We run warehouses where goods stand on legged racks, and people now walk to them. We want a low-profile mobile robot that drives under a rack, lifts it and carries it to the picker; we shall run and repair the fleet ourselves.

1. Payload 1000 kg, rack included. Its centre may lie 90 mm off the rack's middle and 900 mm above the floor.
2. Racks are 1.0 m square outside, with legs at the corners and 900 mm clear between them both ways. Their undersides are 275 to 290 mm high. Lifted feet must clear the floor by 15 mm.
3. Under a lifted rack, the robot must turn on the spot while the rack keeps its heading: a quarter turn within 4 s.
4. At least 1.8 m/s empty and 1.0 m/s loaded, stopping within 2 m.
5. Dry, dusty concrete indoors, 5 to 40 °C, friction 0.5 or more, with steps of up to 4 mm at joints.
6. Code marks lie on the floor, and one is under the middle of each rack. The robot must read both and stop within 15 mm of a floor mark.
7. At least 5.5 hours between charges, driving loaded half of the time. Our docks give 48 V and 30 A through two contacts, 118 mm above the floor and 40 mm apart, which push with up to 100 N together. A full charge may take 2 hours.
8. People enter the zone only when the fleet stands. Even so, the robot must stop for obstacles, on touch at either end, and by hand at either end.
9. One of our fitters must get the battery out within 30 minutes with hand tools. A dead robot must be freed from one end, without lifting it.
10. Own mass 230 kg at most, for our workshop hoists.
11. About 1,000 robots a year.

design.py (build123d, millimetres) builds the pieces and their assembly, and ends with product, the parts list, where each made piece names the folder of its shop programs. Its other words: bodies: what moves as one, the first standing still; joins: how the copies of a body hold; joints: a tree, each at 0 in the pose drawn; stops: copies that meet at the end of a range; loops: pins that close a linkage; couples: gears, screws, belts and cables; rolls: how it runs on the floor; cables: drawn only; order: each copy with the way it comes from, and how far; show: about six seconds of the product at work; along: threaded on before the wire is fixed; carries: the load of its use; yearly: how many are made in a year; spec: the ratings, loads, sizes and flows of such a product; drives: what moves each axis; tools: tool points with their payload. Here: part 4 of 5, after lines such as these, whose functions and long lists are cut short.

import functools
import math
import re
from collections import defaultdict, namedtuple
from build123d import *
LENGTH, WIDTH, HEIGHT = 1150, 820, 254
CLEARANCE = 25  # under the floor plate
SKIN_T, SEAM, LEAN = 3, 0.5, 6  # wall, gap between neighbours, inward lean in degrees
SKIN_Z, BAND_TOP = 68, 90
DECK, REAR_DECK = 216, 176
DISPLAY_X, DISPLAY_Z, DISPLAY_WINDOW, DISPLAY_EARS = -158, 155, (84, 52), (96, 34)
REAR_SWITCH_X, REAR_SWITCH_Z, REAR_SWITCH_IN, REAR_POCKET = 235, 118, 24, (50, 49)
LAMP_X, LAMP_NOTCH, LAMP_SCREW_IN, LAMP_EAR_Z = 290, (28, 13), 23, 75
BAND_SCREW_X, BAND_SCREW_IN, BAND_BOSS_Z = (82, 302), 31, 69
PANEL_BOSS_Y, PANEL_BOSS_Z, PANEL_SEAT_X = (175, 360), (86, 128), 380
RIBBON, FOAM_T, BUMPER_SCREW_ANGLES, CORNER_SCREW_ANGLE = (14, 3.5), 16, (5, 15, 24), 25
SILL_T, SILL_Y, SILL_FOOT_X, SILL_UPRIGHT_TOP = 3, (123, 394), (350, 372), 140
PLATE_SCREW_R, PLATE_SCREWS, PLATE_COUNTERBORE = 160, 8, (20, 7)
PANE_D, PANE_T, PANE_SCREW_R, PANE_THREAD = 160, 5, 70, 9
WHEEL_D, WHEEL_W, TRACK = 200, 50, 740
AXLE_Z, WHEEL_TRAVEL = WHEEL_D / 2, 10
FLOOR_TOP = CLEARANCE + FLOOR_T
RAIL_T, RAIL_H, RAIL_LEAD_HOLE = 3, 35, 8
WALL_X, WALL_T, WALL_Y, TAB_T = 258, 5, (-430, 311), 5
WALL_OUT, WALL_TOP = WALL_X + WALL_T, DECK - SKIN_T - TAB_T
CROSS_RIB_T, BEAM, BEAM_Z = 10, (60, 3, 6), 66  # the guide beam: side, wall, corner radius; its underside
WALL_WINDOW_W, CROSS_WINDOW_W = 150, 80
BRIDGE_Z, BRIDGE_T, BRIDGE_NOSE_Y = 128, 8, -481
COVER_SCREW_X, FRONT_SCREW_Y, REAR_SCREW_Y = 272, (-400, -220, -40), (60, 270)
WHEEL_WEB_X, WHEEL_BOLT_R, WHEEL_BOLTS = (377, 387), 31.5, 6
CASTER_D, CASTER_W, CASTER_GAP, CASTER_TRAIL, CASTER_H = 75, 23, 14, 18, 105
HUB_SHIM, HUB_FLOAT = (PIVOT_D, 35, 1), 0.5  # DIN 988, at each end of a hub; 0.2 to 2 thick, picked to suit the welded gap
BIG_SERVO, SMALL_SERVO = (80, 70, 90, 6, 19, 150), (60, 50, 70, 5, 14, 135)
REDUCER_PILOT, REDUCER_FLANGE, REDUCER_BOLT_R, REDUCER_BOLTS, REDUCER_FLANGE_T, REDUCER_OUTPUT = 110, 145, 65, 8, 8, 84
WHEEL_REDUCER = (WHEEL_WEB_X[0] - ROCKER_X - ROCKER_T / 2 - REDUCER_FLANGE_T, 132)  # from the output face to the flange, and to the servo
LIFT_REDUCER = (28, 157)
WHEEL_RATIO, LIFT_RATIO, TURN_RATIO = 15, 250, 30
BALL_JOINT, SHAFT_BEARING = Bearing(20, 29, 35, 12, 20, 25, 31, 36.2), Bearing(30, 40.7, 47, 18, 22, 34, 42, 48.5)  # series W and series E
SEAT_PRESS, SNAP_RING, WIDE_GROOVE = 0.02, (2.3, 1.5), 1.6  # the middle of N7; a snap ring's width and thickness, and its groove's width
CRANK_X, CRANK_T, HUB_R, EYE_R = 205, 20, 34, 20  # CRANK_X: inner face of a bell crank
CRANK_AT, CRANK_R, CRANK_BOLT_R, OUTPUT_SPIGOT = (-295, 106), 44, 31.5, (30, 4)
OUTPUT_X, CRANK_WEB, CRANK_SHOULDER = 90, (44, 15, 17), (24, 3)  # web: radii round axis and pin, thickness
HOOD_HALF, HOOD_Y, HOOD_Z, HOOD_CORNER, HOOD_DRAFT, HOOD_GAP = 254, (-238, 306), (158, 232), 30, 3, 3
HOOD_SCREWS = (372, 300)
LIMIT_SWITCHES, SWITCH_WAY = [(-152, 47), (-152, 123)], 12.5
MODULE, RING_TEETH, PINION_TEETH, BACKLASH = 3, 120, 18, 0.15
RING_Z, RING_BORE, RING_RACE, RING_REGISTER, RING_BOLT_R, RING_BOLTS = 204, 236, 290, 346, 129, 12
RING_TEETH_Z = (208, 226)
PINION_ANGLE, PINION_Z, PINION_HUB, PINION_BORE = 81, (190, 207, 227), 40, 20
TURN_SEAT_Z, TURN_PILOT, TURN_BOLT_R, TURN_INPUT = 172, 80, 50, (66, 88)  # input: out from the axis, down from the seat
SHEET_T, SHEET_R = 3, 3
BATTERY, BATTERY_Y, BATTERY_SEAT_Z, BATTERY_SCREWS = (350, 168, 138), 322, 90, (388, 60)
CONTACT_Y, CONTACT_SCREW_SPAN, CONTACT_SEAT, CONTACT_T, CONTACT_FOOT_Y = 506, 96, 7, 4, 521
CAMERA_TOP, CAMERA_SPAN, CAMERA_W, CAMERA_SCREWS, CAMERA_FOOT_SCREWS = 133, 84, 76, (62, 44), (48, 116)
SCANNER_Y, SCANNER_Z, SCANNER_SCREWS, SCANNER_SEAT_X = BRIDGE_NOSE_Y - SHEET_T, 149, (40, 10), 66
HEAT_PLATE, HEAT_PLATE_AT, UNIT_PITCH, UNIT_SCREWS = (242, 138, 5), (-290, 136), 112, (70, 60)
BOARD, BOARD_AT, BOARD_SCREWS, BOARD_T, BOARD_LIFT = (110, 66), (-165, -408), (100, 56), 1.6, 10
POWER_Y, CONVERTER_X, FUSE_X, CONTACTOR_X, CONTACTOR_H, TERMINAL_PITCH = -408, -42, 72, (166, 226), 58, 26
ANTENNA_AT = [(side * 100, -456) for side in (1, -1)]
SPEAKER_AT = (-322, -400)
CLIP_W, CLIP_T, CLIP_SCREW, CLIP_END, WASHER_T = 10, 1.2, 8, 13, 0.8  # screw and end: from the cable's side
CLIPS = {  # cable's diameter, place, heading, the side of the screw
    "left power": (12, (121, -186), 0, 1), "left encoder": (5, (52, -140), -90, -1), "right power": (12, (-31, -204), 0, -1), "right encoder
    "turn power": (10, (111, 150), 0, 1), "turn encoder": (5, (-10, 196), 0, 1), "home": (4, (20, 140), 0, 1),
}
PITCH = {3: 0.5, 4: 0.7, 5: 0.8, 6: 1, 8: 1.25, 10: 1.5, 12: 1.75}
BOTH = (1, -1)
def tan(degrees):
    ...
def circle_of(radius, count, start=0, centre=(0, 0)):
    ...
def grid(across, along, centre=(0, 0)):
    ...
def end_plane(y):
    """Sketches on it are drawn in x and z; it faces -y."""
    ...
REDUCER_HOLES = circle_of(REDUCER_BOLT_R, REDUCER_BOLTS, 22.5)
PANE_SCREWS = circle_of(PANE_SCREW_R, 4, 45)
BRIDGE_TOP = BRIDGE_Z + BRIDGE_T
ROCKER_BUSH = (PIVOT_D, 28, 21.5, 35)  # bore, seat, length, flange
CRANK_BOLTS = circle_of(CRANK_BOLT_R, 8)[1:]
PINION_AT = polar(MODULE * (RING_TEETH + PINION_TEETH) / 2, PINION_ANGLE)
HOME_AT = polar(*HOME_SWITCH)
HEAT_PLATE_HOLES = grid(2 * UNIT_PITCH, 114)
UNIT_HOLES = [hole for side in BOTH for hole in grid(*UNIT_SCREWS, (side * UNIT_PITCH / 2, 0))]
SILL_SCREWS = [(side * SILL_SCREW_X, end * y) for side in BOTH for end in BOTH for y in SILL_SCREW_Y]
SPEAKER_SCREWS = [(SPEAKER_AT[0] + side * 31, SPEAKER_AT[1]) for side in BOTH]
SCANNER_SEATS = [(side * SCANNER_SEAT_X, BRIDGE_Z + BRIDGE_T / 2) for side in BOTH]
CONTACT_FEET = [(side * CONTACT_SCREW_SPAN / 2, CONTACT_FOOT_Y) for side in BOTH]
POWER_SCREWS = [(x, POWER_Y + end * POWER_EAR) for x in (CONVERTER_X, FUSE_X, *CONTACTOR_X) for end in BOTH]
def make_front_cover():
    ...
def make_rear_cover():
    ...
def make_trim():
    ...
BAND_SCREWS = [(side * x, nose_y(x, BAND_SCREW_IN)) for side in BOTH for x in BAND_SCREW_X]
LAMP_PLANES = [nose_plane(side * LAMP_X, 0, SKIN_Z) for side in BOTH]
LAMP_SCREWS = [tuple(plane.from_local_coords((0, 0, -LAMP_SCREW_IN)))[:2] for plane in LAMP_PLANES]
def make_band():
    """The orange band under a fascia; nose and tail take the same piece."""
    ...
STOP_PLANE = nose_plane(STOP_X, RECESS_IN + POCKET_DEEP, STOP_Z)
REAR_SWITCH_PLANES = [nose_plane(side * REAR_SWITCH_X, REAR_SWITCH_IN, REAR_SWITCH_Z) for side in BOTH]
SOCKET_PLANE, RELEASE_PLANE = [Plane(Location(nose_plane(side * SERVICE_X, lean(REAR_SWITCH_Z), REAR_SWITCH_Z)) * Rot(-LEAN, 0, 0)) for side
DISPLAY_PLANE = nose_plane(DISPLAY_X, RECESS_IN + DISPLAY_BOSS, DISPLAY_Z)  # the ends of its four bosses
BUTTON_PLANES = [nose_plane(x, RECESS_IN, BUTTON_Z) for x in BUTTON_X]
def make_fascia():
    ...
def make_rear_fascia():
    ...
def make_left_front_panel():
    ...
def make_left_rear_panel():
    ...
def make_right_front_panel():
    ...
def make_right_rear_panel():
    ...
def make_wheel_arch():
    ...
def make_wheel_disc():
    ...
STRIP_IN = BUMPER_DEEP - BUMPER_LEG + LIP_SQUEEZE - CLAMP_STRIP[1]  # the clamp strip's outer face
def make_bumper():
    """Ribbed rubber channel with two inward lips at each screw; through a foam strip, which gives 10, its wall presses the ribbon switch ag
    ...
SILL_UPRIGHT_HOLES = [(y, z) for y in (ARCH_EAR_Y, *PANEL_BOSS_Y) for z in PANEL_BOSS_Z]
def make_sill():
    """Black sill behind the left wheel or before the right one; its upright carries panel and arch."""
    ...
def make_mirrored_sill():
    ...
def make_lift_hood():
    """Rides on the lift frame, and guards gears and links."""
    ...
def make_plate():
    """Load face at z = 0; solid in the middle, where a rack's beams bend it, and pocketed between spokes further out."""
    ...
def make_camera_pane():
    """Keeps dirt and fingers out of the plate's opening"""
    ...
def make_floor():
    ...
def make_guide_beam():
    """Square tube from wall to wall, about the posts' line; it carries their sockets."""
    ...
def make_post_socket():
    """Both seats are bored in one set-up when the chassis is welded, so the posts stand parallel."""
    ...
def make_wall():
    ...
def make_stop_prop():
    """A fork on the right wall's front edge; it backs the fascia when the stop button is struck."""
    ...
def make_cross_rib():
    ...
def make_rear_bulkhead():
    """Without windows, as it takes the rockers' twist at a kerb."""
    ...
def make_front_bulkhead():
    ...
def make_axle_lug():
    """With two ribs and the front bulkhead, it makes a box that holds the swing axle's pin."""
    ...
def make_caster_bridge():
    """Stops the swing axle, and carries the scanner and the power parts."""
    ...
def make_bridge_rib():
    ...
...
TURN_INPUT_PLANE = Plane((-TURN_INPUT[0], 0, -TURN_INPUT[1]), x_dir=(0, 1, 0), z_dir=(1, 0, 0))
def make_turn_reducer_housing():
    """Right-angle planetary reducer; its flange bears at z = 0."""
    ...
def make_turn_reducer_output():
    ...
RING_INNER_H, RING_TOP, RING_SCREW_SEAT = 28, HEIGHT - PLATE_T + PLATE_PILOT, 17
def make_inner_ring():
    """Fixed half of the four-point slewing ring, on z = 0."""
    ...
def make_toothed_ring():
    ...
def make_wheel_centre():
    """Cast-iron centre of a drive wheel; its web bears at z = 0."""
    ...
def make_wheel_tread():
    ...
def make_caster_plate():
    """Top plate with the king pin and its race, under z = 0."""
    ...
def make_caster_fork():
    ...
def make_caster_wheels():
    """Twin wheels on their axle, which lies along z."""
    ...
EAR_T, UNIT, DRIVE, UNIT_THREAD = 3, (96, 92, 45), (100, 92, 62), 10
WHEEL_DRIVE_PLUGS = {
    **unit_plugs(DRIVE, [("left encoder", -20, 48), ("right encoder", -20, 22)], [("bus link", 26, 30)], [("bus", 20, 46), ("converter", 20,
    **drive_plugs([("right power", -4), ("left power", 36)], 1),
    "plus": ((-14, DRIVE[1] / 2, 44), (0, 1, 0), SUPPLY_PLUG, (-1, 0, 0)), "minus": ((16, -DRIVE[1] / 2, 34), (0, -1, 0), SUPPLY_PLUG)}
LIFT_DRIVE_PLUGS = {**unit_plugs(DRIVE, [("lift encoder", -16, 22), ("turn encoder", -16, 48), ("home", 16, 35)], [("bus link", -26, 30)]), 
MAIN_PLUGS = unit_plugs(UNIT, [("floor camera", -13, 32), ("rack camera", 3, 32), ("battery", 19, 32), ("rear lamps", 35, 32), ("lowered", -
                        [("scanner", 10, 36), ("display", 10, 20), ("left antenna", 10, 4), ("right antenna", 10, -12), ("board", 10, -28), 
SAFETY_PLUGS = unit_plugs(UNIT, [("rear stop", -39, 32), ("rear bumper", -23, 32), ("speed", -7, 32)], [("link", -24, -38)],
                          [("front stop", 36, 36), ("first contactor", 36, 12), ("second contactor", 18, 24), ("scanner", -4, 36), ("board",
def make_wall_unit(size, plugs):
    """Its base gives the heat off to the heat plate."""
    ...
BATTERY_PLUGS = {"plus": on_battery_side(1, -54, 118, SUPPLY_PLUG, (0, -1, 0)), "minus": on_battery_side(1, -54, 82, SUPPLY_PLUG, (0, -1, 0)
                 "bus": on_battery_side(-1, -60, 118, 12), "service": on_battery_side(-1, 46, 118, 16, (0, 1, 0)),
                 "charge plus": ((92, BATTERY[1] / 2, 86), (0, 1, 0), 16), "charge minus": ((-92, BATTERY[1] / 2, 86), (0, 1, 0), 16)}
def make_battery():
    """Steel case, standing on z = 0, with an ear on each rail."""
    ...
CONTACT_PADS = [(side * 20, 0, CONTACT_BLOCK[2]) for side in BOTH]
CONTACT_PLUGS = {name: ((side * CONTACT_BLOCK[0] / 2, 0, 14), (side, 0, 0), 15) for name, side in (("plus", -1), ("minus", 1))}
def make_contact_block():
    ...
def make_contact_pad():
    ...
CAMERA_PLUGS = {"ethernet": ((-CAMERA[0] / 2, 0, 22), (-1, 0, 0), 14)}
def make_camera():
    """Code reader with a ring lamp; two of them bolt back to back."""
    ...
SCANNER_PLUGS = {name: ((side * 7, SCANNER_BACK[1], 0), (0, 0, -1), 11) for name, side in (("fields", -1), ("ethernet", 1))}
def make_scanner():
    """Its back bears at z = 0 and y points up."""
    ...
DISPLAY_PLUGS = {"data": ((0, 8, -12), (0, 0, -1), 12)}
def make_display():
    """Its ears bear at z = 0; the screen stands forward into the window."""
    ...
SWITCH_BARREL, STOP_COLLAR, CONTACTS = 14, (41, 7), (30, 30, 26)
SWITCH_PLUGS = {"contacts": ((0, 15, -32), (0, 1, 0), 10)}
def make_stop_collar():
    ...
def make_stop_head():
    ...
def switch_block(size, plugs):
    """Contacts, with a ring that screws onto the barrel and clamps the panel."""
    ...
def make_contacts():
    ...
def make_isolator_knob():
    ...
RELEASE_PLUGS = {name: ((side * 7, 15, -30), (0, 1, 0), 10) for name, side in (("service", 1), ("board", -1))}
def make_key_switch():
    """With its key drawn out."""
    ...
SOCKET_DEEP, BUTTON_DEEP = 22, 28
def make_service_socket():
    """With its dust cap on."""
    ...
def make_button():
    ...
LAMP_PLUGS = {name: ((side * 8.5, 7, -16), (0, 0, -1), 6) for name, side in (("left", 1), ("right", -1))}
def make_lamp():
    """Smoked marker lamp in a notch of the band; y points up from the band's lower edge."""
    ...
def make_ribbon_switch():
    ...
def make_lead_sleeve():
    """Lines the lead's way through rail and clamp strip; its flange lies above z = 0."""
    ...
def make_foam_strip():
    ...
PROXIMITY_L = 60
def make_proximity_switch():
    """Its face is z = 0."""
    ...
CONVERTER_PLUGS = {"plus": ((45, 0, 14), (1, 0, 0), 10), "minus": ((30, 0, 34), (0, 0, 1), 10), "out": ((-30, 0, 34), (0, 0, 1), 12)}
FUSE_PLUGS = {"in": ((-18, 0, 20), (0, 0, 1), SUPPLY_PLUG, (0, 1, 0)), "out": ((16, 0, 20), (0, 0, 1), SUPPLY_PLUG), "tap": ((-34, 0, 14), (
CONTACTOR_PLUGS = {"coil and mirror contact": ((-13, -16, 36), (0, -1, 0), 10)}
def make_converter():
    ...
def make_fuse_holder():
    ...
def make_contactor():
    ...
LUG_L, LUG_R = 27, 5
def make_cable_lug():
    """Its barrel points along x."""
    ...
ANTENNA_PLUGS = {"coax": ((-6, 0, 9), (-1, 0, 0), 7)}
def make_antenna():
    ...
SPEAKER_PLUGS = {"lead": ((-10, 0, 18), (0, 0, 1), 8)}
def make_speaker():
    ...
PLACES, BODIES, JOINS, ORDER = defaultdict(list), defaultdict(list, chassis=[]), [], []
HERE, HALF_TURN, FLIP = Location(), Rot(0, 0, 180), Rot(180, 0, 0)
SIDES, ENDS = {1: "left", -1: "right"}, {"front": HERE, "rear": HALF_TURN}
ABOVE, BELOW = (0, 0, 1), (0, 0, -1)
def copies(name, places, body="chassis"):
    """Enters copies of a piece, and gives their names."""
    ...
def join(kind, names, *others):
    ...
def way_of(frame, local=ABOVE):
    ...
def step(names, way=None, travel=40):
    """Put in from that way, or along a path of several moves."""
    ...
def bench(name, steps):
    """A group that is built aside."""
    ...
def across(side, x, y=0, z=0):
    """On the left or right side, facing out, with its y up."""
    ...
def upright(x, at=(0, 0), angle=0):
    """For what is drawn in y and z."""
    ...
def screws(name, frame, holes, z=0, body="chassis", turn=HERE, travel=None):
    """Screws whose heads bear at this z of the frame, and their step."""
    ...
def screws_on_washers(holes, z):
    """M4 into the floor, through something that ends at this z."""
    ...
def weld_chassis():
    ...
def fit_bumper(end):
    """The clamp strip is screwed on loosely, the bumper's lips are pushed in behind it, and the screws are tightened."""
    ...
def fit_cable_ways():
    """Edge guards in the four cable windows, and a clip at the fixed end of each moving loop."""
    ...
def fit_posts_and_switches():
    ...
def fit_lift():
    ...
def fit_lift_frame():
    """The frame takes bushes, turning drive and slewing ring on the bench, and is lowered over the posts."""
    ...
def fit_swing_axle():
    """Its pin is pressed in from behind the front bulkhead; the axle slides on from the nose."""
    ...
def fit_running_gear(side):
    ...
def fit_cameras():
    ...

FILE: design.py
def fit_electrics():
    ORDER.append(step(copies("Antenna", ANTENNAS) + copies("Speaker", SPEAKER_FRAME), ABOVE))
    ORDER.extend(screws_on_washers(SPEAKER_SCREWS, FLOOR_TOP + EAR_T))
    for side, names in ((1, ("Lift drive", "Wheel drive")), (-1, ("Main controller", "Safety controller"))):
        plate = across(side, WALL_OUT, *HEAT_PLATE_AT)
        steps = [step(copies("Heat plate", plate)), step([copy for name in names for copy in copies(name, UNITS[name])], plate), screws("Countersunk screw M5x12", plate, UNIT_HOLES, 0.2, turn=FLIP)]
        ORDER.extend([step(bench(f"{SIDES[side]} electrics", steps), plate), screws("Cap screw M5x10", plate, HEAT_PLATE_HOLES, HEAT_PLATE[2], travel=150)])
    power = [copy for name, frame in POWER_UNITS for copy in copies(name, frame)]
    ORDER.extend([step(power, ABOVE, 100), screws("Cap screw M4x10", HERE, POWER_SCREWS, BRIDGE_TOP + EAR_T)])
    ORDER.append(step(copies("Busbar", Pos(sum(CONTACTOR_X) / 2, POWER_Y, TERMINAL_Z)) + copies("Cable lug", CABLE_LUGS), ABOVE))
    ORDER.append(screws("Cap screw M6x12", HERE, [(x + side * TERMINAL_PITCH / 2, POWER_Y) for x in CONTACTOR_X for side in BOTH], TERMINAL_Z + BUSBAR_T))
    ORDER.append(step(copies("Board standoff", [Pos(*at, BRIDGE_TOP) for at in grid(*BOARD_SCREWS, BOARD_AT)]), ABOVE))
    ORDER.extend([step(copies("Distribution board", BOARD_FRAME), ABOVE), screws("Button screw M3x6", BOARD_FRAME, grid(*BOARD_SCREWS), BOARD_T)])
    seat = Location(end_plane(BRIDGE_NOSE_Y))
    scanner = [step(copies("Scanner bracket", seat)), step(copies("Scanner", SCANNER_AT), SCANNER_AT), screws("Cap screw M4x10", SCANNER_AT, grid(*SCANNER_SCREWS, SCANNER_BACK), -SHEET_T, turn=FLIP)]
    ORDER.extend([step(bench("scanner", scanner), seat, 100), screws("Cap screw M4x12", seat, SCANNER_SEATS, SHEET_T)])


def fit_battery():
    """It is lowered in by its grips, and lifted out once plate and rear cover are off."""
    ORDER.append(step(copies("Battery", BATTERY_FRAME), ABOVE, 250))
    ORDER.append(screws("Cap screw M6x12", HERE, grid(*BATTERY_SCREWS, (0, BATTERY_MIDDLE)), BATTERY_SEAT_Z + EAR_T, travel=200))


def fit_charging_contacts():
    ORDER.extend([step(copies("Contact bracket", HERE), ABOVE, 200), screws("Cap screw M5x8", HERE, CONTACT_FEET, FLOOR_TOP + CONTACT_T)])
    ORDER.append(step(copies("Contact block", CONTACT_FRAME) + copies("Contact pad", [CONTACT_FRAME * Pos(*at) for at in CONTACT_PADS]), CONTACT_FRAME))
    ORDER.append(screws("Cap screw M5x12", CONTACT_FRAME, [(x, 0) for x, _ in CONTACT_HOLES], CONTACT_SEAT))


def panel_part(name, nut, frame, sag):
    return [step(copies(name, frame), frame), step(copies(nut, frame * Pos(0, 0, -SKIN_T - sag) * FLIP), frame * FLIP, 30)]


def panel_switch(front, back, frame, sag=0):
    return [step([copy for name in front for copy in copies(name, frame)], frame, 20), step(copies(back, frame * Pos(0, 0, -sag)), frame * FLIP, 15)]

def fit_end(end):
    """Band and fascia of the nose or the tail; switches and display go into the fascia on the bench."""
    turn = ENDS[end]
    out = way_of(turn, (0, -1, 0))
    ORDER.append(step(copies("Band standoff", [turn * Pos(*at, FLOOR_TOP) for at in BAND_SCREWS]), ABOVE))
    ORDER.append(screws("Countersunk screw M5x12", turn, BAND_SCREWS, CLEARANCE + 0.2, turn=FLIP))
    band = [step(copies("Band", turn)), step(copies("Lamp", [turn * Location(plane) for plane in LAMP_PLANES]), BELOW), screws("Tapping screw 2.9x9.5", turn, LAMP_SCREWS, LAMP_EAR_Z - 3, turn=FLIP)]
    ORDER.append(step(bench(f"{end} band", band), out, 130))
    if end == "front":
        fascia = [step(copies("Fascia", turn)), *panel_switch(("Stop collar", "Stop head"), "Stop contacts", STOPS[0])]
        for frame in BUTTONS:
            fascia += panel_part("Button", "Button nut", frame, 0.07)
        fascia += [step(copies("Display", DISPLAY), DISPLAY * FLIP), screws("Tapping screw 2.9x9.5", DISPLAY, grid(*DISPLAY_EARS), -2, turn=FLIP, travel=150)]
    else:
        fascia = [step(copies("Rear fascia", turn)), *panel_switch(("Stop collar", "Stop head"), "Stop contacts", STOPS[1]), *panel_switch(("Isolator knob",), "Isolator", ISOLATOR)]
        fascia += panel_switch(("Release lock",), "Release contacts", RELEASE, PANEL_SAG) + panel_part("Service socket", "Socket nut", SERVICE, PANEL_SAG)
    ORDER.append(step(bench(f"{end} fascia", fascia), ((0, 0, 1), tuple(150 * v for v in out))))
    ORDER.append(screws("Cap screw M5x35", turn, BAND_SCREWS, BAND_SCREW_Z, travel=150))


def fit_side(side):
    """Sills, panels and arch are screwed together from inside, and slide in over the wheel."""
    hand, turn = SIDES[side], Rot(0, 0, 90 - side * 90)
    holes = [(end * y, z) for end in BOTH for y, z in SILL_UPRIGHT_HOLES]
    panels = [copy for end in ENDS for copy in copies(f"{hand.title()} {end} panel", HERE)]
    steps = [step(copies("Wheel arch", turn)), step(copies("Sill", turn) + copies("Mirrored sill", turn * HALF_TURN), (-side, 0, 0)), step(panels, (side, 0, 0), 80)]
    ORDER.append(step(bench(f"{hand} side", steps + [screws("Tapping screw 4.2x13", across(side, PANEL_SEAT_X), holes, -SILL_T, turn=FLIP)]), (side, 0, 0), 100))
    ORDER.extend(screws_on_washers([at for at in SILL_SCREWS if at[0] * side > 0], FLOOR_TOP + SILL_T))
    disc = across(side, WHEEL_WEB_X[1], 0, AXLE_Z)
    ORDER.extend([step(copies("Wheel disc", disc, f"{hand} wheel"), disc), screws("Cap screw M4x12", disc, DISC_HOLES, SKIN_T, f"{hand} wheel")])


def fit_covers():
    ORDER.extend([step(copies("Lift hood", HERE, "lift frame"), ABOVE, 80), screws("Button screw M5x10", HERE, grid(*HOOD_SCREWS), HOOD_Z[1], "lift frame")])
    cover = copies("Front cover", HERE)
    cover = bench("front cover", [step(cover), step(join("glue", copies("Trim", HERE), *cover), ABOVE)])
    ORDER.extend([step(cover, ABOVE, 100), step(copies("Rear cover", HERE), ABOVE, 100)])
    ORDER.append(screws("Flange screw M5x10", HERE, [(side * COVER_SCREW_X, y) for side in BOTH for y in FRONT_SCREW_Y + REAR_SCREW_Y], DECK, travel=150))


def fit_plate():
    """It goes on last, and comes off first at any height of the lift."""
    plate = [step(copies("Plate", Pos(0, 0, HEIGHT), "turntable")), step(copies("Camera pane", Pos(0, 0, RING_TOP - PANE_T), "turntable"), BELOW)]
    ORDER.append(step(bench("plate", plate + [screws("Cap screw M4x12", HERE, PANE_SCREWS, RING_TOP - PANE_T, "turntable", FLIP)]), ABOVE))
    ORDER.append(screws("Button screw M10x25", HERE, circle_of(PLATE_SCREW_R, PLATE_SCREWS), HEIGHT - PLATE_COUNTERBORE[1], "turntable"))


def wheel_frame(side):
    return across(side, WHEEL_WEB_X[0], 0, AXLE_Z)


def wheel_servo(side):
    """Turned so that its power plug points to the nose."""
    return wheel_frame(side) * Pos(0, 0, -WHEEL_REDUCER[1]) * Rot(0, 0, 90 - side * 90)


CRANK_WASHER, PANEL_SAG = (8.4, 24, 2), 0.15  # sag: of the curved fascia under a ring or nut
LIMITS, HOME = [across(-1, CRANK_X + CRANK_T + 2, *at) * FLIP for at in LIMIT_SWITCHES], Pos(*HOME_AT, RING_TEETH_Z[0] - 2)  # faces 2 from what they see
PINION_TURN = (PINION_ANGLE + 180 - 180 / PINION_TEETH) % (360 / PINION_TEETH)
BATTERY_MIDDLE, TERMINAL_Z = BATTERY_Y + BATTERY[1] / 2, BRIDGE_TOP + CONTACTOR_H
BAND_SCREW_Z = BAND_TOP + SKIN_T - 0.25
LIFT_FRAME, TURN_FRAME = upright(OUTPUT_X, CRANK_AT), Pos(*PINION_AT, TURN_SEAT_Z)
LIFT_SERVO = LIFT_FRAME * Pos(0, 0, -LIFT_REDUCER[1])
UNITS = {name: across(side, WALL_OUT + HEAT_PLATE[2], HEAT_PLATE_AT[0] + end * UNIT_PITCH / 2, HEAT_PLATE_AT[1])
         for name, side, end in (("Wheel drive", 1, -1), ("Lift drive", 1, 1), ("Safety controller", -1, -1), ("Main controller", -1, 1))}
POWER_UNITS = [(name, Pos(x, POWER_Y, BRIDGE_TOP)) for name, x in (("Converter", CONVERTER_X), ("Fuse holder", FUSE_X), *[("Contactor", x) for x in CONTACTOR_X])]
CABLE_LUGS = [Pos(x + side * TERMINAL_PITCH / 2, POWER_Y, TERMINAL_Z) * Rot(0, 0, angle) for x, side, angle in zip(CONTACTOR_X, (-1, 1), (180, -90))]
CAMERAS = [Pos(0, 0, CAMERA_TOP), Pos(0, 0, CAMERA_TOP - SHEET_T) * FLIP]
BOARD_FRAME, BATTERY_FRAME, SPEAKER_FRAME = Pos(*BOARD_AT, BRIDGE_TOP + BOARD_LIFT), Pos(0, BATTERY_MIDDLE, FLOOR_TOP + SHEET_T), Pos(*SPEAKER_AT, FLOOR_TOP)
SCANNER_AT, DISPLAY = Location(end_plane(SCANNER_Y)) * Pos(0, SCANNER_Z), Location(DISPLAY_PLANE)
CONTACT_FRAME = HALF_TURN * Location(end_plane(-CONTACT_Y)) * Pos(0, REAR_SWITCH_Z)
STOPS, ISOLATOR = [Location(STOP_PLANE), HALF_TURN * Location(REAR_SWITCH_PLANES[0])], HALF_TURN * Location(REAR_SWITCH_PLANES[1])
SERVICE, RELEASE = HALF_TURN * Location(SOCKET_PLANE), HALF_TURN * Location(RELEASE_PLANE)
BUTTONS, ANTENNAS = [Location(plane) for plane in BUTTON_PLANES], [Pos(*at, BRIDGE_TOP) for at in ANTENNA_AT]

weld_chassis()
for end in ENDS:
    fit_bumper(end)
fit_swing_axle()
fit_cable_ways()
fit_cameras()
fit_posts_and_switches()
fit_lift()
fit_lift_frame()
for side in BOTH:
    fit_running_gear(side)
fit_electrics()
fit_end("front")
for side in BOTH:
    fit_side(side)
fit_charging_contacts()
fit_end("rear")
fit_battery()
fit_covers()
fit_plate()


# ---------------------------------------------------------------- Cables

BEND = 3.3  # radius of a bend, in diameters


def lead(frame, place=(0, 0, 0), way=BELOW, body="chassis"):
    """Where a cable leaves a piece, and which way."""
    return body, Plane(frame).from_local_coords(place), Vector(way_of(frame, way))


def plug(frame, plugs, name, body="chassis"):
    return lead(frame, *outlet(*plugs[name]), body)


def on_clip(name, end):
    d, at, heading, _ = CLIPS[name]
    return lead(Pos(*at, FLOOR_TOP + CLIP_T + d / 2) * Rot(0, 0, heading), (end * CLIP_W / 2, 0, 0), (1, 0, 0))


def cable(d, finish, start, end, moves="", loop=None):
    """Runs along the axes: "y-200 z x" goes to y = -200, then to the z and the x of its end; "x50z40" runs aslant.
    From a plug that moves, it first hangs in a slack loop: its clip, then each point of the loop with the way there."""
    radius, through = BEND * d, []
    if loop:
        through, start = [start, *[lead(HERE, at, Vector(way).normalized()) for at, way in zip(loop[1::2], loop[2::2])], on_clip(loop[0], -1)], on_clip(loop[0], 1)
    goal = end[1] + end[2] * radius / 4
    corners = [start[1], start[1] + start[2] * radius / 4]
    for move in moves.split():
        corner = dict(zip("xyz", corners[-1]))
        for axis, value in re.findall(r"([xyz])([-\d]*)", move):
            corner[axis] = float(value or getattr(goal, axis.upper()))
        corners.append(Vector(*corner.values()))
    corners = corners[:-1] + [goal, end[1]]
    through.append(start)
    for before, corner, after in zip(corners, corners[1:], corners[2:]):
        into, out = (corner - before).normalized(), (after - corner).normalized()
        if into.get_angle(out) > 5:
            reach = radius * tan(into.get_angle(out) / 2)
            through += [("chassis", corner - into * reach, into), ("chassis", corner + out * reach, out)]
    through = [point for before, point in zip([None] + through, through) if not before or min((point[1] - before[1]).length, (point[1] - end[1]).length) > 1]
    through.append((end[0], end[1], -end[2]))
    return {"d": d, "finish": finish, "through": [[body, [round(v, 2) for v in point], [round(v, 3) for v in way]] for body, point, way in through]}


def on_unit(name, plugs):
    return functools.partial(plug, UNITS[name], plugs)


def on_board(name):
    return lead(BOARD_FRAME, (*BOARD_PLUGS[name], BOARD_T), ABOVE)


def on_wheel_servo(side, name):
    return plug(wheel_servo(side), WHEEL_SERVO_PLUGS, name, f"{SIDES[side]} rocker")


def on_lamp(end, k, name):
    return plug(ENDS[end] * Location(LAMP_PLANES[k]), LAMP_PLUGS, name)


def on_bumper(end):
    return lead(ENDS[end] * HALF_TURN * Location(lead_plane(STRIP_IN)), way=ABOVE)


wheel_drive, lift_drive = on_unit("Wheel drive", WHEEL_DRIVE_PLUGS), on_unit("Lift drive", LIFT_DRIVE_PLUGS)
main, safety = on_unit("Main controller", MAIN_PLUGS), on_unit("Safety controller", SAFETY_PLUGS)
battery, contacts = functools.partial(plug, BATTERY_FRAME, BATTERY_PLUGS), functools.partial(plug, CONTACT_FRAME, CONTACT_PLUGS)
converter, fuse = functools.partial(plug, POWER_UNITS[0][1], CONVERTER_PLUGS), functools.partial(plug, POWER_UNITS[1][1], FUSE_PLUGS)
scanner = functools.partial(plug, SCANNER_AT, SCANNER_PLUGS)
lift_servo = functools.partial(plug, LIFT_SERVO, LIFT_SERVO_PLUGS)
turn_servo = functools.partial(plug, TURN_FRAME * Location(TURN_INPUT_PLANE), SMALL_SERVO_PLUGS, body="lift frame")
lugs = [lead(frame, (LUG_L, 0, LUG_R), (1, 0, 0)) for frame in CABLE_LUGS]
coils_and_mirrors = [plug(frame, CONTACTOR_PLUGS, "coil and mirror contact") for _, frame in POWER_UNITS[2:]]
service, release = [lead(SERVICE, (side * 3.5, 0, -SOCKET_DEEP)) for side in BOTH], functools.partial(plug, RELEASE * Pos(0, 0, -PANEL_SAG), RELEASE_PLUGS)
switch_leads = [lead(frame, (0, 0, -PROXIMITY_L), body=body) for frame, body in zip(LIMITS + [HOME], ("chassis", "chassis", "lift frame"))]
PLUS, MINUS, MOTOR, ENCODER, SIGNAL, DATA = "red rubber", "black rubber", "orange rubber", "green rubber", "grey rubber", "blue rubber"
CABLES = [
    # Supply
    cable(10, PLUS, battery("plus"), fuse("in"), "y280 x140y268 y140 z42 y8 y-4z38 y-135 x160y-200z94 y-245 x170y-275z130 y-342z x y"),
    cable(10, PLUS, fuse("out"), lugs[0], "z x"),
    cable(10, PLUS, lugs[1], wheel_drive("plus"), "y-468 x y"),
    cable(10, MINUS, battery("minus"), wheel_drive("minus"), "y300 x168y250 y205 z42 y75 y35z36 y-115 y-200z76 y-250 x225yz47 x z"),
    cable(8, PLUS, wheel_drive("plus link"), lift_drive("plus link"), "y"),
    cable(8, MINUS, wheel_drive("minus link"), lift_drive("minus link"), "y"),
    cable(6, PLUS, contacts("plus"), battery("charge plus"), "x y"),
    cable(6, MINUS, contacts("minus"), battery("charge minus"), "x y"),
    cable(3, PLUS, fuse("tap"), converter("plus"), "x"),
    cable(3, MINUS, wheel_drive("converter"), converter("minus"), "y-415 y-419z172 y-440 x221 x215z180 x40 y x21 x15z190 x z"),
    cable(5, SIGNAL, converter("out"), on_board("supply"), "z197 x z169 yz158 z"),
    cable(4, SIGNAL, plug(ISOLATOR, SWITCH_PLUGS, "contacts"), battery("switch"), "z156 y454 y446z y424 x198 y x"),
    # Recovery
    cable(5, PLUS, service[0], battery("service"), "x-128y496z114 xz y"),
    cable(4, SIGNAL, service[1], release("service"), "x-122y505z114 z157 xy z"),
    cable(4, SIGNAL, release("board"), on_board("release"), "z165 x-110y495 z105 x-184 y474 y458z115 y256 x-176y248 y196 z56 y42 y34z42 y-340 z136 xz143 z161 y z"),
    # Motors with their brakes, and encoders
    cable(12, MOTOR, on_wheel_servo(1, "power"), wheel_drive("left power"), "x143 x186y-229 yz39 xz47 z", ("left power", (76, -77, 63), (0, -3, -4), (76, -146, 37), (0, -1, 0))),
    cable(5, ENCODER, on_wheel_servo(1, "encoder"), wheel_drive("left encoder"), "y-188 x93 x95z64 x156 y-352 x221 x231z56 x275 x285y x z", ("left encoder", (50, -30, 76), (0, -1, -3))),
    cable(12, MOTOR, on_wheel_servo(-1, "power"), wheel_drive("right power"), "x130 x172y-246 yz39 xz47 z", ("right power", (-76, -77, 63), (0, -3, -4), (-76, -164, 37), (0, -1, 0))),
    cable(5, ENCODER, on_wheel_servo(-1, "encoder"), wheel_drive("right encoder"), "y-192 x39 x49z46 x92 y-248 x221 x231z56 x272 y-275 y-285z63 y-327 xy-337 y z", ("right encoder", (-48, -24, 48), (0, -4, -1))),
    cable(12, MOTOR, lift_servo("power"), lift_drive("lift power"), "x-110 x-50y-200z55 x112 x182y x215 x255z47 x z"),
    cable(5, ENCODER, lift_servo("encoder"), lift_drive("lift encoder"), "z67 x35 x41y-216 x93 x103z46 x154 x162y-240 x237 x247y x z"),
    cable(10, MOTOR, turn_servo("power"), lift_drive("turn power"), "x154 y80z44 y35z36 y-120 y-175z52 y x z", ("turn power", (-5, 153, 122), (1, 0, 0))),
    cable(5, ENCODER, turn_servo("encoder"), lift_drive("turn encoder"), "x180 y107 y97z44 y-9 y-15z42 y-173 y-179z40 y-220 x276 x280y x z", ("turn encoder", (-110, 226, 36), (1, 0, 0))),
    cable(4, SIGNAL, switch_leads[2], lift_drive("home"), "x132 y102 y94z46 y11 y5z44 y-184 x153 x159z46 x178 x182y-208 x248 x256y x z", ("home", (-110, 139, 70), (0, 0, -1), (-75, 140, 33), (1, 0, 0))),
    # Control
    cable(7, SIGNAL, wheel_drive("bus link"), lift_drive("bus link"), "x364 y x"),
    cable(7, SIGNAL, wheel_drive("bus"), on_board("drives"), "y-436 x13 x7z196 x-152 y z163 xz157 z"),
    cable(5, SIGNAL, main("board"), on_board("main"), "x-340 y-440 x y-480 z164 y z"),
    cable(6, SIGNAL, safety("board"), on_board("safety"), "y z204 x-196 z161 xz155 z"),
    cable(4, DATA, main("link"), safety("link"), "x-337 y x"),
    cable(4, SIGNAL, battery("bus"), main("battery"), "x-198 y302 x-184y294 y212 z32 y106 y98z44 y-13 y-19z42 y-160 y-168z32 y x-250 x-254z56 x z"),
    cable(4, SIGNAL, switch_leads[0], main("lowered"), "x-312 y x-280 z66 xz74 z"),
    cable(4, SIGNAL, switch_leads[1], main("raised"), "x z67 y z"),
    cable(5, DATA, plug(CAMERAS[1], CAMERA_PLUGS, "ethernet"), main("floor camera"), "x-53 y-72 x-176 z56 y x z"),
    cable(5, DATA, plug(CAMERAS[0], CAMERA_PLUGS, "ethernet"), main("rack camera"), "x-92 y-61 y-63z124 y x-240 z56 x z"),
    cable(4, DATA, scanner("ethernet"), main("scanner"), "y-440 x-109 x-115z168 x-249 x-255z188 x-316 y-382 y-374z y-283 x-336y-277 y x"),
    cable(4, DATA, plug(DISPLAY, DISPLAY_PLUGS, "data"), main("display"), "y-460 z192 x-323 y-290 x-336y-282 y z x"),
    cable(3, MINUS, plug(ANTENNAS[0], ANTENNA_PLUGS, "coax"), main("left antenna"), "x15 x9z x-89 x-95y-444 x-252 y z54 x-336 z x"),
    cable(3, MINUS, plug(ANTENNAS[1], ANTENNA_PLUGS, "coax"), main("right antenna"), "x-224 y-276 z56 x-333 z y x"),
    cable(3, SIGNAL, plug(SPEAKER_FRAME, SPEAKER_PLUGS, "lead"), main("speaker"), "z y-323 x-344y-317 y x"),
    cable(3, SIGNAL, lead(BUTTONS[0], (0, 0, -BUTTON_DEEP)), on_board("start"), "y-468 x-129 x-135z158 x y z"),
    cable(3, SIGNAL, lead(BUTTONS[1], (0, 0, -BUTTON_DEEP)), on_board("reset"), "y-444 x141 x135z148 x61 x55y-436 x-81 x-87y x-99 x-105z158 x z"),
    cable(4, SIGNAL, on_lamp("front", 1, "right"), on_board("lamps"), "y-448 z188 x-248 y x z"),
    cable(4, SIGNAL, on_lamp("front", 1, "left"), on_lamp("front", 0, "right"), "y-461 x-164 y-512 x224 y-461 x y"),
    cable(4, SIGNAL, on_lamp("rear", 0, "left"), main("rear lamps"), "y455 x-256 z98 x-180 y400 y380z104 y300 z50 y214 x-176y206 y46 y38z36 y x-258 x-262z60 x z"),
    cable(4, SIGNAL, on_lamp("rear", 0, "right"), on_lamp("rear", 1, "left"), "y461 x-180 y496 x240 y461 x y"),
    # Stop circuit
    cable(4, SIGNAL, plug(STOPS[0], SWITCH_PLUGS, "contacts"), safety("front stop"), "z193 x y-423 y-417z y"),
    cable(4, SIGNAL, plug(STOPS[1], SWITCH_PLUGS, "contacts"), safety("rear stop"), "z160 y324 z120 x-172 y244 z46 y46 y38z34 y x-254 x-258z56 x z"),
    cable(3, SIGNAL, on_bumper("front"), safety("front bumper"), "y-496 z104 x-254 x-258y-480 x y-443 y-437z y"),
    cable(3, SIGNAL, on_bumper("rear"), safety("rear bumper"), "y512 x-70 x-74y496 x-184 y348 z104 y304 z42 y219 x-180y213 y x z"),
    cable(4, SIGNAL, scanner("fields"), safety("scanner"), "y-461 x-88 x-96y-468 x-236 z116 x y-422 y-414z y"),
    cable(5, ENCODER, wheel_drive("speed"), safety("speed"), "y-464 x222 x214z140 x112 y-368 x-204 x-208y x-244 z54 x z"),
    cable(4, SIGNAL, coils_and_mirrors[0], safety("first contactor"), "y-447 x-248 z204 x y-417 z y"),
    cable(4, SIGNAL, coils_and_mirrors[1], safety("second contactor"), "y-447 x150 x142z x-198 x-206y-460 x-232 z120 x z y"),
]


def placed(name, piece):
    return [place * piece for place in PLACES[name]]


if __name__ == "__main__":
    assembly = Compound(children=[
        *placed("Floor", make_floor()),  # Floor
        *placed("Cross rib", make_cross_rib()),  # Cross rib
        *placed("Rear bulkhead", make_rear_bulkhead()),  # Rear bulkhead
        *placed("Front bulkhead", make_front_bulkhead()),  # Front bulkhead
        *placed("Wall", make_wall()),  # Wall
        *placed("Pivot plate", make_pivot_plate()),  # Pivot plate
        *placed("Bridge rib", make_bridge_rib()),  # Bridge rib
        *placed("Caster bridge", make_caster_bridge()),  # Caster bridge
        *placed("Gearmotor cheek", make_gearmotor_cheek()),  # Gearmotor cheek
        *placed("Cover tab", make_cover_tab()),  # Cover tab
        *placed("Bumper rail", make_bumper_rail()),  # Bumper rail
        *placed("Battery rail", make_battery_rail()),  # Battery rail
        *placed("Clinch nut M6", make_clinch_nut()),  # Clinch nut M6
        *placed("Guide beam", make_guide_beam()),  # Guide beam
        *placed("Post socket", make_post_socket()),  # Post socket
        *placed("Axle lug", make_axle_lug()),  # Axle lug
        *placed("Stop prop", make_stop_prop()),  # Stop prop
        *placed("Edge guard 5", make_edge_guard(WALL_T, WALL_WINDOW_W)),  # Edge guard 5
        *placed("Edge guard 10", make_edge_guard(CROSS_RIB_T, CROSS_WINDOW_W)),  # Edge guard 10
        *placed("Cable clip 4", make_cable_clip(4)),  # Cable clip 4
        *placed("Cable clip 5", make_cable_clip(5)),  # Cable clip 5
        *placed("Cable clip 10", make_cable_clip(10)),  # Cable clip 10
        *placed("Cable clip 12", make_cable_clip(12)),  # Cable clip 12
        *placed("Camera bracket", make_camera_bracket()),  # Camera bracket
        *placed("Camera", make_camera()),  # Camera
        *placed("Cross shaft", make_cross_shaft()),  # Cross shaft
        *placed("Drive lever", make_drive_lever()),  # Drive lever
        *placed("Lever spacer", make_lever_spacer()),  # Lever spacer
        *placed("Link pin", make_link_pin()),  # Link pin
        *placed("Bell crank", make_bell_crank()),  # Bell crank
        *placed("Lift link", make_lift_link()),  # Lift link
        *placed("Rod bush", make_bush(*LINK_BUSH)),  # Rod bush
        *placed("Bearing block", make_bearing_block()),  # Bearing block
        *placed("Shaft ring", make_joint_ring(SHAFT_BEARING)),  # Shaft ring
        *placed("Shaft ball", make_joint_ball(SHAFT_BEARING)),  # Shaft ball
        *placed("Shaft snap ring", make_snap_ring(SHAFT_BEARING)),  # Shaft snap ring
        *placed("Shaft circlip", make_circlip(JOURNAL_GROOVE, SNAP_RING[1])),  # Shaft circlip
        *placed("Pin circlip", make_circlip(PIN_GROOVE)),  # Pin circlip
        *placed("Tie rod", make_tie_rod()),  # Tie rod
        *placed("Lift reducer", make_lift_reducer_housing()),  # Lift reducer
        *placed("Lift reducer output", make_lift_reducer_output()),  # Lift reducer output
        *placed("Lift reducer input", make_reducer_input(BIG_SERVO)),  # Lift reducer input
        *placed("Lift servo rotor", make_big_servo_rotor()),  # Lift servo rotor
        *placed("Lift servo", make_lift_servo_case()),  # Lift servo
        *placed("Crank", make_crank()),  # Crank
        *placed("Connecting rod", make_connecting_rod()),  # Connecting rod
        *placed("Joint ring", make_joint_ring(BALL_JOINT)),  # Joint ring
        *placed("Joint ball", make_joint_ball(BALL_JOINT)),  # Joint ball
        *placed("Joint snap ring", make_snap_ring(BALL_JOINT)),  # Joint snap ring
        *placed("Crank washer", make_washer(*CRANK_WASHER)),  # Crank washer
        *placed("Guide post", make_guide_post()),  # Guide post
        *placed("Limit switch", make_proximity_switch()),  # Limit switch
        *placed("Switch nut", make_nut(12, 17, 4)),  # Switch nut
        *placed("Turn reducer", make_turn_reducer_housing()),  # Turn reducer
        *placed("Turn reducer output", make_turn_reducer_output()),  # Turn reducer output
        *placed("Turn reducer input", make_reducer_input(SMALL_SERVO)),  # Turn reducer input
        *placed("Turn servo rotor", make_small_servo_rotor()),  # Turn servo rotor
        *placed("Turn servo", make_small_servo_case()),  # Turn servo
        *placed("Key", make_key()),  # Key
        *placed("Lift frame", make_lift_frame()),  # Lift frame
        *placed("Guide bush", make_bush(*GUIDE_BUSH)),  # Guide bush
        *placed("Home switch", make_proximity_switch()),  # Home switch
        *placed("Slewing ring", make_inner_ring()),  # Slewing ring
        *placed("Toothed ring", make_toothed_ring()),  # Toothed ring
        *placed("Pinion", make_pinion()),  # Pinion
        *placed("Pinion washer", make_washer(6.4, 25, 1.5)),  # Pinion washer
        *placed("Hood standoff", make_standoff(5, 8, HOOD_Z[1] - SKIN_T - RING_Z, 8)),  # Hood standoff
        *placed("Frame pin", make_frame_pin()),  # Frame pin
        *placed("Swing axle", make_swing_axle()),  # Swing axle
        *placed("Axle hub", make_axle_hub()),  # Axle hub
        *placed("Axle pin", make_axle_pin()),  # Axle pin
        *placed("Rocker", make_rocker()),  # Rocker
        *placed("Rocker bush", make_bush(*ROCKER_BUSH)),  # Rocker bush
        *placed("Hub shim", make_washer(*HUB_SHIM)),  # Hub shim
        *placed("Pivot pin", make_pivot_pin()),  # Pivot pin
        *placed("Pivot circlip", make_circlip(PIVOT_GROOVE)),  # Pivot circlip
        *placed("Wheel reducer", make_wheel_reducer_housing()),  # Wheel reducer
        *placed("Wheel reducer output", make_wheel_reducer_output()),  # Wheel reducer output
        *placed("Wheel reducer input", make_reducer_input(BIG_SERVO)),  # Wheel reducer input
        *placed("Wheel servo rotor", make_big_servo_rotor()),  # Wheel servo rotor
        *placed("Wheel servo", make_wheel_servo_case()),  # Wheel servo
        *placed("Wheel centre", make_wheel_centre()),  # Wheel centre
        *placed("Wheel tread", make_wheel_tread()),  # Wheel tread
        *placed("Caster", make_caster_plate()),  # Caster
        *placed("Caster fork", make_caster_fork()),  # Caster fork
        *placed("Caster wheels", make_caster_wheels()),  # Caster wheels
        *placed("Heat plate", make_heat_plate()),  # Heat plate
        *placed("Lift drive", make_wall_unit(DRIVE, LIFT_DRIVE_PLUGS)),  # Lift drive
        *placed("Wheel drive", make_wall_unit(DRIVE, WHEEL_DRIVE_PLUGS)),  # Wheel drive
        *placed("Main controller", make_wall_unit(UNIT, MAIN_PLUGS)),  # Main controller
        *placed("Safety controller", make_wall_unit(UNIT, SAFETY_PLUGS)),  # Safety controller
        *placed("Converter", make_converter()),  # Converter
        *placed("Fuse holder", make_fuse_holder()),  # Fuse holder
        *placed("Contactor", make_contactor()),  # Contactor
        *placed("Busbar", make_busbar()),  # Busbar
        *placed("Cable lug", make_cable_lug()),  # Cable lug
        *placed("Board standoff", make_standoff(3, 5.5, BOARD_LIFT, 6)),  # Board standoff
        *placed("Distribution board", make_distribution_board()),  # Distribution board
        *placed("Scanner bracket", make_scanner_bracket()),  # Scanner bracket
        *placed("Scanner", make_scanner()),  # Scanner
        *placed("Antenna", make_antenna()),  # Antenna
        *placed("Speaker", make_speaker()),  # Speaker
        *placed("Contact bracket", make_contact_bracket()),  # Contact bracket
        *placed("Contact block", make_contact_block()),  # Contact block
        *placed("Contact pad", make_contact_pad()),  # Contact pad
        *placed("Battery", make_battery()),  # Battery
        *placed("Clamp strip", make_clamp_strip()),  # Clamp strip
        *placed("Lead sleeve", make_lead_sleeve()),  # Lead sleeve
        *placed("Foam strip", make_foam_strip()),  # Foam strip
        *placed("Ribbon switch", make_ribbon_switch()),  # Ribbon switch
        *placed("Bumper", make_bumper()),  # Bumper
        *placed("Band standoff", make_standoff(5, 8, BAND_BOSS_Z - FLOOR_TOP)),  # Band standoff
        *placed("Band", make_band()),  # Band
        *placed("Lamp", make_lamp()),  # Lamp
        *placed("Fascia", make_fascia()),  # Fascia
        *placed("Stop collar", make_stop_collar()),  # Stop collar
        *placed("Stop head", make_stop_head()),  # Stop head

        *placed("Stop contacts", make_contacts()),  # Stop contacts
        *placed("Button", make_button()),  # Button
        *placed("Button nut", make_nut(16, 19, 2.5)),  # Button nut
        *placed("Display", make_display()),  # Display
        *placed("Rear fascia", make_rear_fascia()),  # Rear fascia
        *placed("Isolator knob", make_isolator_knob()),  # Isolator knob
        *placed("Isolator", make_contacts()),  # Isolator
        *placed("Release lock", make_key_switch()),  # Release lock
        *placed("Release contacts", switch_block(CONTACTS, RELEASE_PLUGS)),  # Release contacts
        *placed("Service socket", make_service_socket()),  # Service socket
        *placed("Socket nut", make_nut(22, 27, 3)),  # Socket nut
        *placed("Left front panel", make_left_front_panel()),  # Left front panel
        *placed("Left rear panel", make_left_rear_panel()),  # Left rear panel
        *placed("Wheel arch", make_wheel_arch()),  # Wheel arch
        *placed("Sill", make_sill()),  # Sill
        *placed("Mirrored sill", make_mirrored_sill()),  # Mirrored sill
        *placed("Washer M4", make_washer(4.3, 9, WASHER_T)),  # Washer M4
        *placed("Wheel disc", make_wheel_disc()),  # Wheel disc
        *placed("Right front panel", make_right_front_panel()),  # Right front panel
        *placed("Right rear panel", make_right_rear_panel()),  # Right rear panel
        *placed("Lift hood", make_lift_hood()),  # Lift hood
        *placed("Front cover", make_front_cover()),  # Front cover
        *placed("Trim", make_trim()),  # Trim
        *placed("Rear cover", make_rear_cover()),  # Rear cover
        *placed("Plate", make_plate()),  # Plate
        *placed("Camera pane", make_camera_pane()),  # Camera pane
        *placed("Button screw M3x6", make_button_screw(3, 6)),  # Button screw M3x6
        *placed("Button screw M5x10", make_button_screw(5, 10)),  # Button screw M5x10
        *placed("Button screw M10x25", make_button_screw(10, 25)),  # Button screw M10x25
        *placed("Cap screw M4x8", make_cap_screw(4, 8)),  # Cap screw M4x8
        *placed("Cap screw M4x10", make_cap_screw(4, 10)),  # Cap screw M4x10
        *placed("Cap screw M4x12", make_cap_screw(4, 12)),  # Cap screw M4x12
        *placed("Cap screw M4x16", make_cap_screw(4, 16)),  # Cap screw M4x16
        *placed("Cap screw M5x8", make_cap_screw(5, 8)),  # Cap screw M5x8
        *placed("Cap screw M5x10", make_cap_screw(5, 10)),  # Cap screw M5x10
        *placed("Cap screw M5x12", make_cap_screw(5, 12)),  # Cap screw M5x12
        *placed("Cap screw M5x20", make_cap_screw(5, 20)),  # Cap screw M5x20
        *placed("Cap screw M5x35", make_cap_screw(5, 35)),  # Cap screw M5x35
        *placed("Cap screw M6x12", make_cap_screw(6, 12)),  # Cap screw M6x12
        *placed("Cap screw M6x16", make_cap_screw(6, 16)),  # Cap screw M6x16
        *placed("Cap screw M6x20", make_cap_screw(6, 20)),  # Cap screw M6x20
        *placed("Cap screw M6x25", make_cap_screw(6, 25)),  # Cap screw M6x25
        *placed("Cap screw M6x30", make_cap_screw(6, 30)),  # Cap screw M6x30
        *placed("Cap screw M8x14", make_cap_screw(8, 14)),  # Cap screw M8x14
        *placed("Cap screw M8x20", make_cap_screw(8, 20)),  # Cap screw M8x20
        *placed("Cap screw M8x25", make_cap_screw(8, 25)),  # Cap screw M8x25
        *placed("Cap screw M10x20", make_cap_screw(10, 20)),  # Cap screw M10x20
        *placed("Cap screw M10x30", make_cap_screw(10, 30)),  # Cap screw M10x30
        *placed("Cap screw M10x35", make_cap_screw(10, 35)),  # Cap screw M10x35
        *placed("Countersunk screw M5x12", make_countersunk_screw(5, 12)),  # Countersunk screw M5x12
        *placed("Flange screw M5x10", make_flange_screw(5, 10)),  # Flange screw M5x10
        *placed("Dowel 4x10", make_dowel(4, 10)),  # Dowel 4x10
        *placed("Dowel 8x20", make_dowel(8, 20)),  # Dowel 8x20
        *placed("Set screw M8x16", make_set_screw(8, 16)),  # Set screw M8x16
        *placed("Tapping screw 2.9x9.5", make_tapping_screw(2.9, 9.5)),  # Tapping screw 2.9x9.5
        *placed("Tapping screw 4.2x13", make_tapping_screw(4.2, 13)),  # Tapping screw 4.2x13
    ])


# ---------------------------------------------------------------- Product

STEEL, ALUMINIUM, SHEET_ALUMINIUM = "structural steel S355", "aluminium 6061-T6", "aluminium 5052-H32"
BLACK, GREY, ORANGE = "#161616 paint", "#38383a plastic", "#f26a12 plastic"
MADE = [
    (STEEL, BLACK, "Floor", "Wall", "Cross rib", "Rear bulkhead", "Front bulkhead", "Pivot plate", "Bridge rib", "Caster bridge", "Gearmotor cheek", "Cover tab", "Bumper rail", "Battery rail"),
    (STEEL, BLACK, "Guide beam", "Post socket", "Stop prop", "Axle lug", "Swing axle", "Axle hub", "Contact bracket"),
    (STEEL, "blackened steel", "Lever spacer"),
    (SHEET_ALUMINIUM, BLACK, "Sill", "Mirrored sill"),
    (STEEL, "zinc steel", "Lift link", "Tie rod", "Connecting rod"),
    ("steel C45", "blackened steel", "Bell crank", "Drive lever"),
    ("alloy steel 42CrMo4", "blackened steel", "Crank", "Cross shaft"),
    ("alloy steel 42CrMo4", "ground steel", "Link pin", "Frame pin", "Pivot pin", "Axle pin", "Guide post"),
    ("case-hardening steel 16MnCr5", "bright steel", "Pinion"),
    ("ductile iron", "dark grey paint", "Rocker"),
    ("aluminium A356", "aluminium", "Lift frame"),
    (ALUMINIUM, "aluminium", "Bearing block", "Heat plate", "Clamp strip"),
    (ALUMINIUM, BLACK, "Plate"),
    (SHEET_ALUMINIUM, "aluminium", "Camera bracket"),
    (SHEET_ALUMINIUM, BLACK, "Scanner bracket"),
    ("acrylic", "clear", "Camera pane"),
    ("copper", "tin", "Busbar"),
    ("FR4", "green", "Distribution board"),
    ("ABS", GREY, "Front cover", "Rear cover", "Fascia", "Rear fascia"),
    ("ABS", "#1c1c1c plastic", "Lift hood", "Wheel arch", "Wheel disc"),
    ("ABS", ORANGE, "Band", "Left front panel", "Left rear panel", "Right front panel", "Right rear panel"),
    ("ABS", "silver paint", "Trim"),
    ("rubber EPDM", "black rubber", "Bumper"),
]
# Every metric screw has a threadlocking patch, which its standard's name leaves out
STANDARDS = {"Cap screw": "ISO4762", "Button screw": "ISO7380", "Countersunk screw": "ISO10642", "Set screw": "ISO4026", "Tapping screw": "TAPPING", "Dowel": "ISO2338", "Washer": "ISO7089", "Clinch nut": "CLINCH"}


def threads(d, places, start, end, male=False, pitch=None, frame=Plane.XY):
    return [{"male": male, "d": d, "pitch": pitch or PITCH[d], "from": list(frame.from_local_coords((*at, start))), "to": list(frame.from_local_coords((*at, end)))} for at in places]


def unit(sold_as, *parts):
    """A bought unit: each of its parts as (name, material, finish, grams, threads)."""
    return {name: {"bought": sold_as, "material": material, "finish": finish, "grams": grams, **({"threads": sum(tapped, [])} if tapped else {})} for name, material, finish, grams, *tapped in parts}


def servo_threads(size, z=0, frame=Plane.XY):
    return threads(size[3], circle_of(size[2] / 2, 4, 45), z, z + 16, frame=frame)


def standoff(name, d, flats, high, stud, grams):
    below, kind = (threads(d, MIDDLE, 0, -stud, True), f"stud {stud}") if stud else (threads(d, MIDDLE, 0, 2.4 * d), "female-female")
    return unit(f"brass hexagon spacer M{d}, {high} long, {flats} across flats, {kind}", (name, "brass", "nickel", grams, below, threads(d, MIDDLE, high, high - 2.4 * d)))


MIDDLE, PLASTIC, UNIT_THREADS = [(0, 0)], "black plastic", threads(5, grid(*UNIT_SCREWS), 0, UNIT_THREAD)
BIG_SERVO_NAME = "servo motor 48 V 750 W, 2.4 N m, 3000 rpm, 80 mm flange, with 24 V spring brake of 4 N m and absolute encoder"
BOUGHT = [
    unit(BIG_SERVO_NAME, ("Wheel servo", "aluminium", BLACK, 2500), ("Wheel servo rotor", "steel", "steel", 780), ("Lift servo", "aluminium", BLACK, 2500), ("Lift servo rotor", "steel", "steel", 780)),
    unit("servo motor 48 V 400 W, 1.3 N m, 3000 rpm, 60 mm flange, with 24 V spring brake and absolute encoder", ("Turn servo", "aluminium", BLACK, 1280), ("Turn servo rotor", "steel", "steel", 420)),
    unit(f"planetary wheel reducer {WHEEL_RATIO}:1, size 110, flange output on taper roller bearings, 8 kN radial",
         ("Wheel reducer", "aluminium", "aluminium", 1800, servo_threads(BIG_SERVO, -WHEEL_REDUCER[1])), ("Wheel reducer output", "steel", "steel", 2200, threads(8, WHEEL_HOLES, 0, -19)), ("Wheel reducer input", "steel", "steel", 200)),
    unit(f"planetary reducer {LIFT_RATIO}:1, three stages, size 110, flange output on taper roller bearings, 550 N m, 12 kN radial",
         ("Lift reducer", "steel", BLACK, 2800, servo_threads(BIG_SERVO, -LIFT_REDUCER[1]), threads(6, REDUCER_HOLES, -LIFT_REDUCER[0], -LIFT_REDUCER[0] - REDUCER_FLANGE_T)), ("Lift reducer output", "steel", "steel", 3000, threads(10, CRANK_BOLTS, 0, -19)), ("Lift reducer input", "steel", "steel", 200)),
    unit(f"right-angle planetary reducer {TURN_RATIO}:1, size 90, keyed shaft 20",
         ("Turn reducer", "aluminium", "aluminium", 1500, threads(6, circle_of(TURN_BOLT_R, 4, 45), 0, -12), servo_threads(SMALL_SERVO, frame=TURN_INPUT_PLANE)),
         ("Turn reducer output", "steel", "steel", 1200, threads(6, MIDDLE, TURN_SHAFT_TOP, TURN_SHAFT_TOP - 16)), ("Turn reducer input", "steel", "steel", 200)),
    unit(f"four-point ball slewing ring bearing, race {RING_RACE}, {RING_TEETH} hardened outer teeth of module {MODULE}, lip seals",
         ("Slewing ring", "hardened bearing steel", "steel", 4500), ("Toothed ring", "hardened bearing steel", "steel", 7100, threads(10, circle_of(PLATE_SCREW_R, PLATE_SCREWS), RING_TOP - RING_Z, RING_TOP - RING_Z - 20))),
    unit(f"drive wheel {WHEEL_D} x {WHEEL_W}, polyurethane 93 Shore A on cast iron, 700 kg", ("Wheel centre", "cast iron", BLACK, 2700, threads(4, DISC_HOLES, 10, 0)), ("Wheel tread", "polyurethane", "black rubber", 520)),
    unit(f"twin-wheel swivel castor {CASTER_D} mm, polyurethane on ball bearings, plate 100 x 80, 350 kg", ("Caster", "steel", "zinc steel", 430), ("Caster fork", "steel", "zinc steel", 520), ("Caster wheels", "polyurethane on aluminium", PLASTIC, 480)),
    unit("PTFE-lined plain bush, bore 20, seat 23, 15 long", ("Rod bush", "mild steel strip with sintered bronze and PTFE lining", "tin-plated steel", 11.4)),
    unit("flanged composite bush 25 x 28 x 21.5, flange 35", ("Rocker bush", "mild steel strip with sintered bronze and PTFE lining", "tin-plated steel", 24)),
    unit("flanged composite bush 30 x 34 x 26, flange 42", ("Guide bush", "mild steel strip with sintered bronze and PTFE lining", "tin-plated steel", 47)),
    unit("maintenance-free spherical plain bearing with wide inner ring, ISO 12240-1 series W, 20 x 35 x 20, 31 kN", ("Joint ring", "bearing steel with PTFE lining", "steel", 31), ("Joint ball", "hardened bearing steel", "ground steel", 39)),
    unit("maintenance-free spherical plain bearing GE 30 UK, 30 x 47 x 22, 65 kN", ("Shaft ring", "bearing steel with PTFE lining", "steel", 72), ("Shaft ball", "hardened bearing steel", "ground steel", 78)),
    *[unit(f"bore snap ring SB {bearing.seat} x {SNAP_RING[1]}, groove {bearing.groove} x {WIDE_GROOVE}", (f"{name} snap ring", "spring steel", "blackened spring steel", grams)) for name, bearing, grams in (("Joint", BALL_JOINT, 2.7), ("Shaft", SHAFT_BEARING, 3.7))],
    unit("shaft circlip DIN 471 30 x 1.5, groove 28.6 x 1.6", ("Shaft circlip", "spring steel", "blackened spring steel", 3.3)),
    unit("shim ring 25 x 35 x 1, steel, DIN 988", ("Hub shim", "spring steel", "bright steel", 3.7)),
    unit("flanged button head socket screw ISO 7380-2 M5 x 10", ("Flange screw M5x10", "steel 10.9", "blackened steel", 2.7, threads(5, MIDDLE, 0, -10, True))),
    unit("shaft circlip DIN 471 20 x 1.2, groove 19 x 1.3", ("Pin circlip", "spring steel", "blackened spring steel", 1.3)),
    unit("shaft circlip DIN 471 25 x 1.2, groove 23.9 x 1.3", ("Pivot circlip", "spring steel", "blackened spring steel", 1.9)),
    unit("round-ended feather key 6 x 6, 25 long, to DIN 6885", ("Key", "steel C45", "bright steel", 6.7)),
    unit("large or penny washer M6, 25 x 1.5, zinc steel", ("Pinion washer", "mild steel", "zinc steel", 5.4)),
    unit("large or penny washer M8, 24 x 2, zinc steel", ("Crank washer", "mild steel", "zinc steel", 6.2)),
    unit(f"push-in rubber sleeve grommet for a hole of {RAIL_LEAD_HOLE}, bore 4", ("Lead sleeve", "rubber EPDM", "black rubber", 0.7)),
    unit(f"self-adhesive EPDM foam strip {RIBBON[0]} x {FOAM_T}, cut to length", ("Foam strip", "EPDM foam", "black rubber", 26)),
    *[unit(f"edge guard strip, U-section for {t} mm plate, cut to length", (f"Edge guard {t}", "rubber EPDM", "black rubber", grams)) for t, grams in ((WALL_T, 9), (CROSS_RIB_T, 7))],
    *[unit(f"nylon P-clip {d} mm, {CLIP_W} wide, M4, black", (f"Cable clip {d}", "PA6", PLASTIC, 0.7)) for d in sorted({clip[0] for clip in CLIPS.values()})],
    standoff("Hood standoff", 5, 8, HOOD_Z[1] - SKIN_T - RING_Z, 8, 11),
    standoff("Band standoff", 5, 8, BAND_BOSS_Z - FLOOR_TOP, 0, 15),
    standoff("Board standoff", 3, 5.5, BOARD_LIFT, 6, 2.2),
    unit("inductive proximity switch M12x1, 24 V PNP, 4 mm, with lead", *[(name, "brass", "nickel", 35, threads(12, MIDDLE, 0, 8 - PROXIMITY_L, True, 1)) for name in ("Limit switch", "Home switch")]),
    unit("thin panel nut M12x1, hexagon 17, 4 thick, brass", ("Switch nut", "brass", "nickel", 4.7, threads(12, MIDDLE, 0, 4, pitch=1))),
    unit("thin panel nut M16x1, hexagon 19, 2.5 thick, brass", ("Button nut", "brass", "nickel", 2.6, threads(16, MIDDLE, 0, 2.5, pitch=1))),
    unit("thin panel nut M22x1.5, hexagon 27, 3 thick, brass", ("Socket nut", "brass", "nickel", 6.4, threads(22, MIDDLE, 0, 3, pitch=1.5))),
    unit("LiFePO4 battery pack 48 V 35 Ah, 100 A, 180 A for 10 s, with management board, fuse, thermistors, main and charging contactors", ("Battery", "steel case", "dark grey paint", 16300)),
    unit("capped panel socket 22 mm, four poles, 48 V 15 A", ("Service socket", "PA6", PLASTIC, 20, threads(22, MIDDLE, -SKIN_T, -SWITCH_BARREL, True, 1.5))),
    unit("charging contact block 48 V 40 A, two plated copper pads", ("Contact block", "PA6", PLASTIC, 220), ("Contact pad", "copper", "silver", 20)),
    unit("two-axis servo drive for the wheels, 48 V, 2 x 20 A, 60 A peak, CAN, precharge, quick stop, safe torque off, encoder outputs, both brakes fed over diodes from its own outputs or from two release terminals", ("Wheel drive", "aluminium", BLACK, 1100, UNIT_THREADS)),
    unit("two-axis servo drive for lift and turntable, 48 V, 2 x 20 A, 60 A peak, CAN, precharge, quick stop, safe torque off", ("Lift drive", "aluminium", BLACK, 1100, UNIT_THREADS)),
    unit("navigation controller 24 V 25 W with gyro, Ethernet switch, CAN and radio", ("Main controller", "aluminium", "aluminium", 600, UNIT_THREADS)),
    unit("two-channel safety controller 24 V 4 W, PL d, with speed monitor, delayed outputs and contactor feedback", ("Safety controller", "PC", "yellow plastic", 350, UNIT_THREADS)),
    unit("DC/DC converter 48 V to 24 V, 200 W, with input fuse", ("Converter", "aluminium", "aluminium", 300)),
    unit("covered fuse holder with fuse 58 V 125 A and a 10 A tap", ("Fuse holder", "PA6", PLASTIC, 120)),
    unit("sealed DC contactor 48 V 150 A, coil 24 V 5 W, mirror contact", ("Contactor", "PA6", PLASTIC, 250, threads(6, [(side * TERMINAL_PITCH / 2, 0) for side in BOTH], CONTACTOR_H, CONTACTOR_H - 10))),
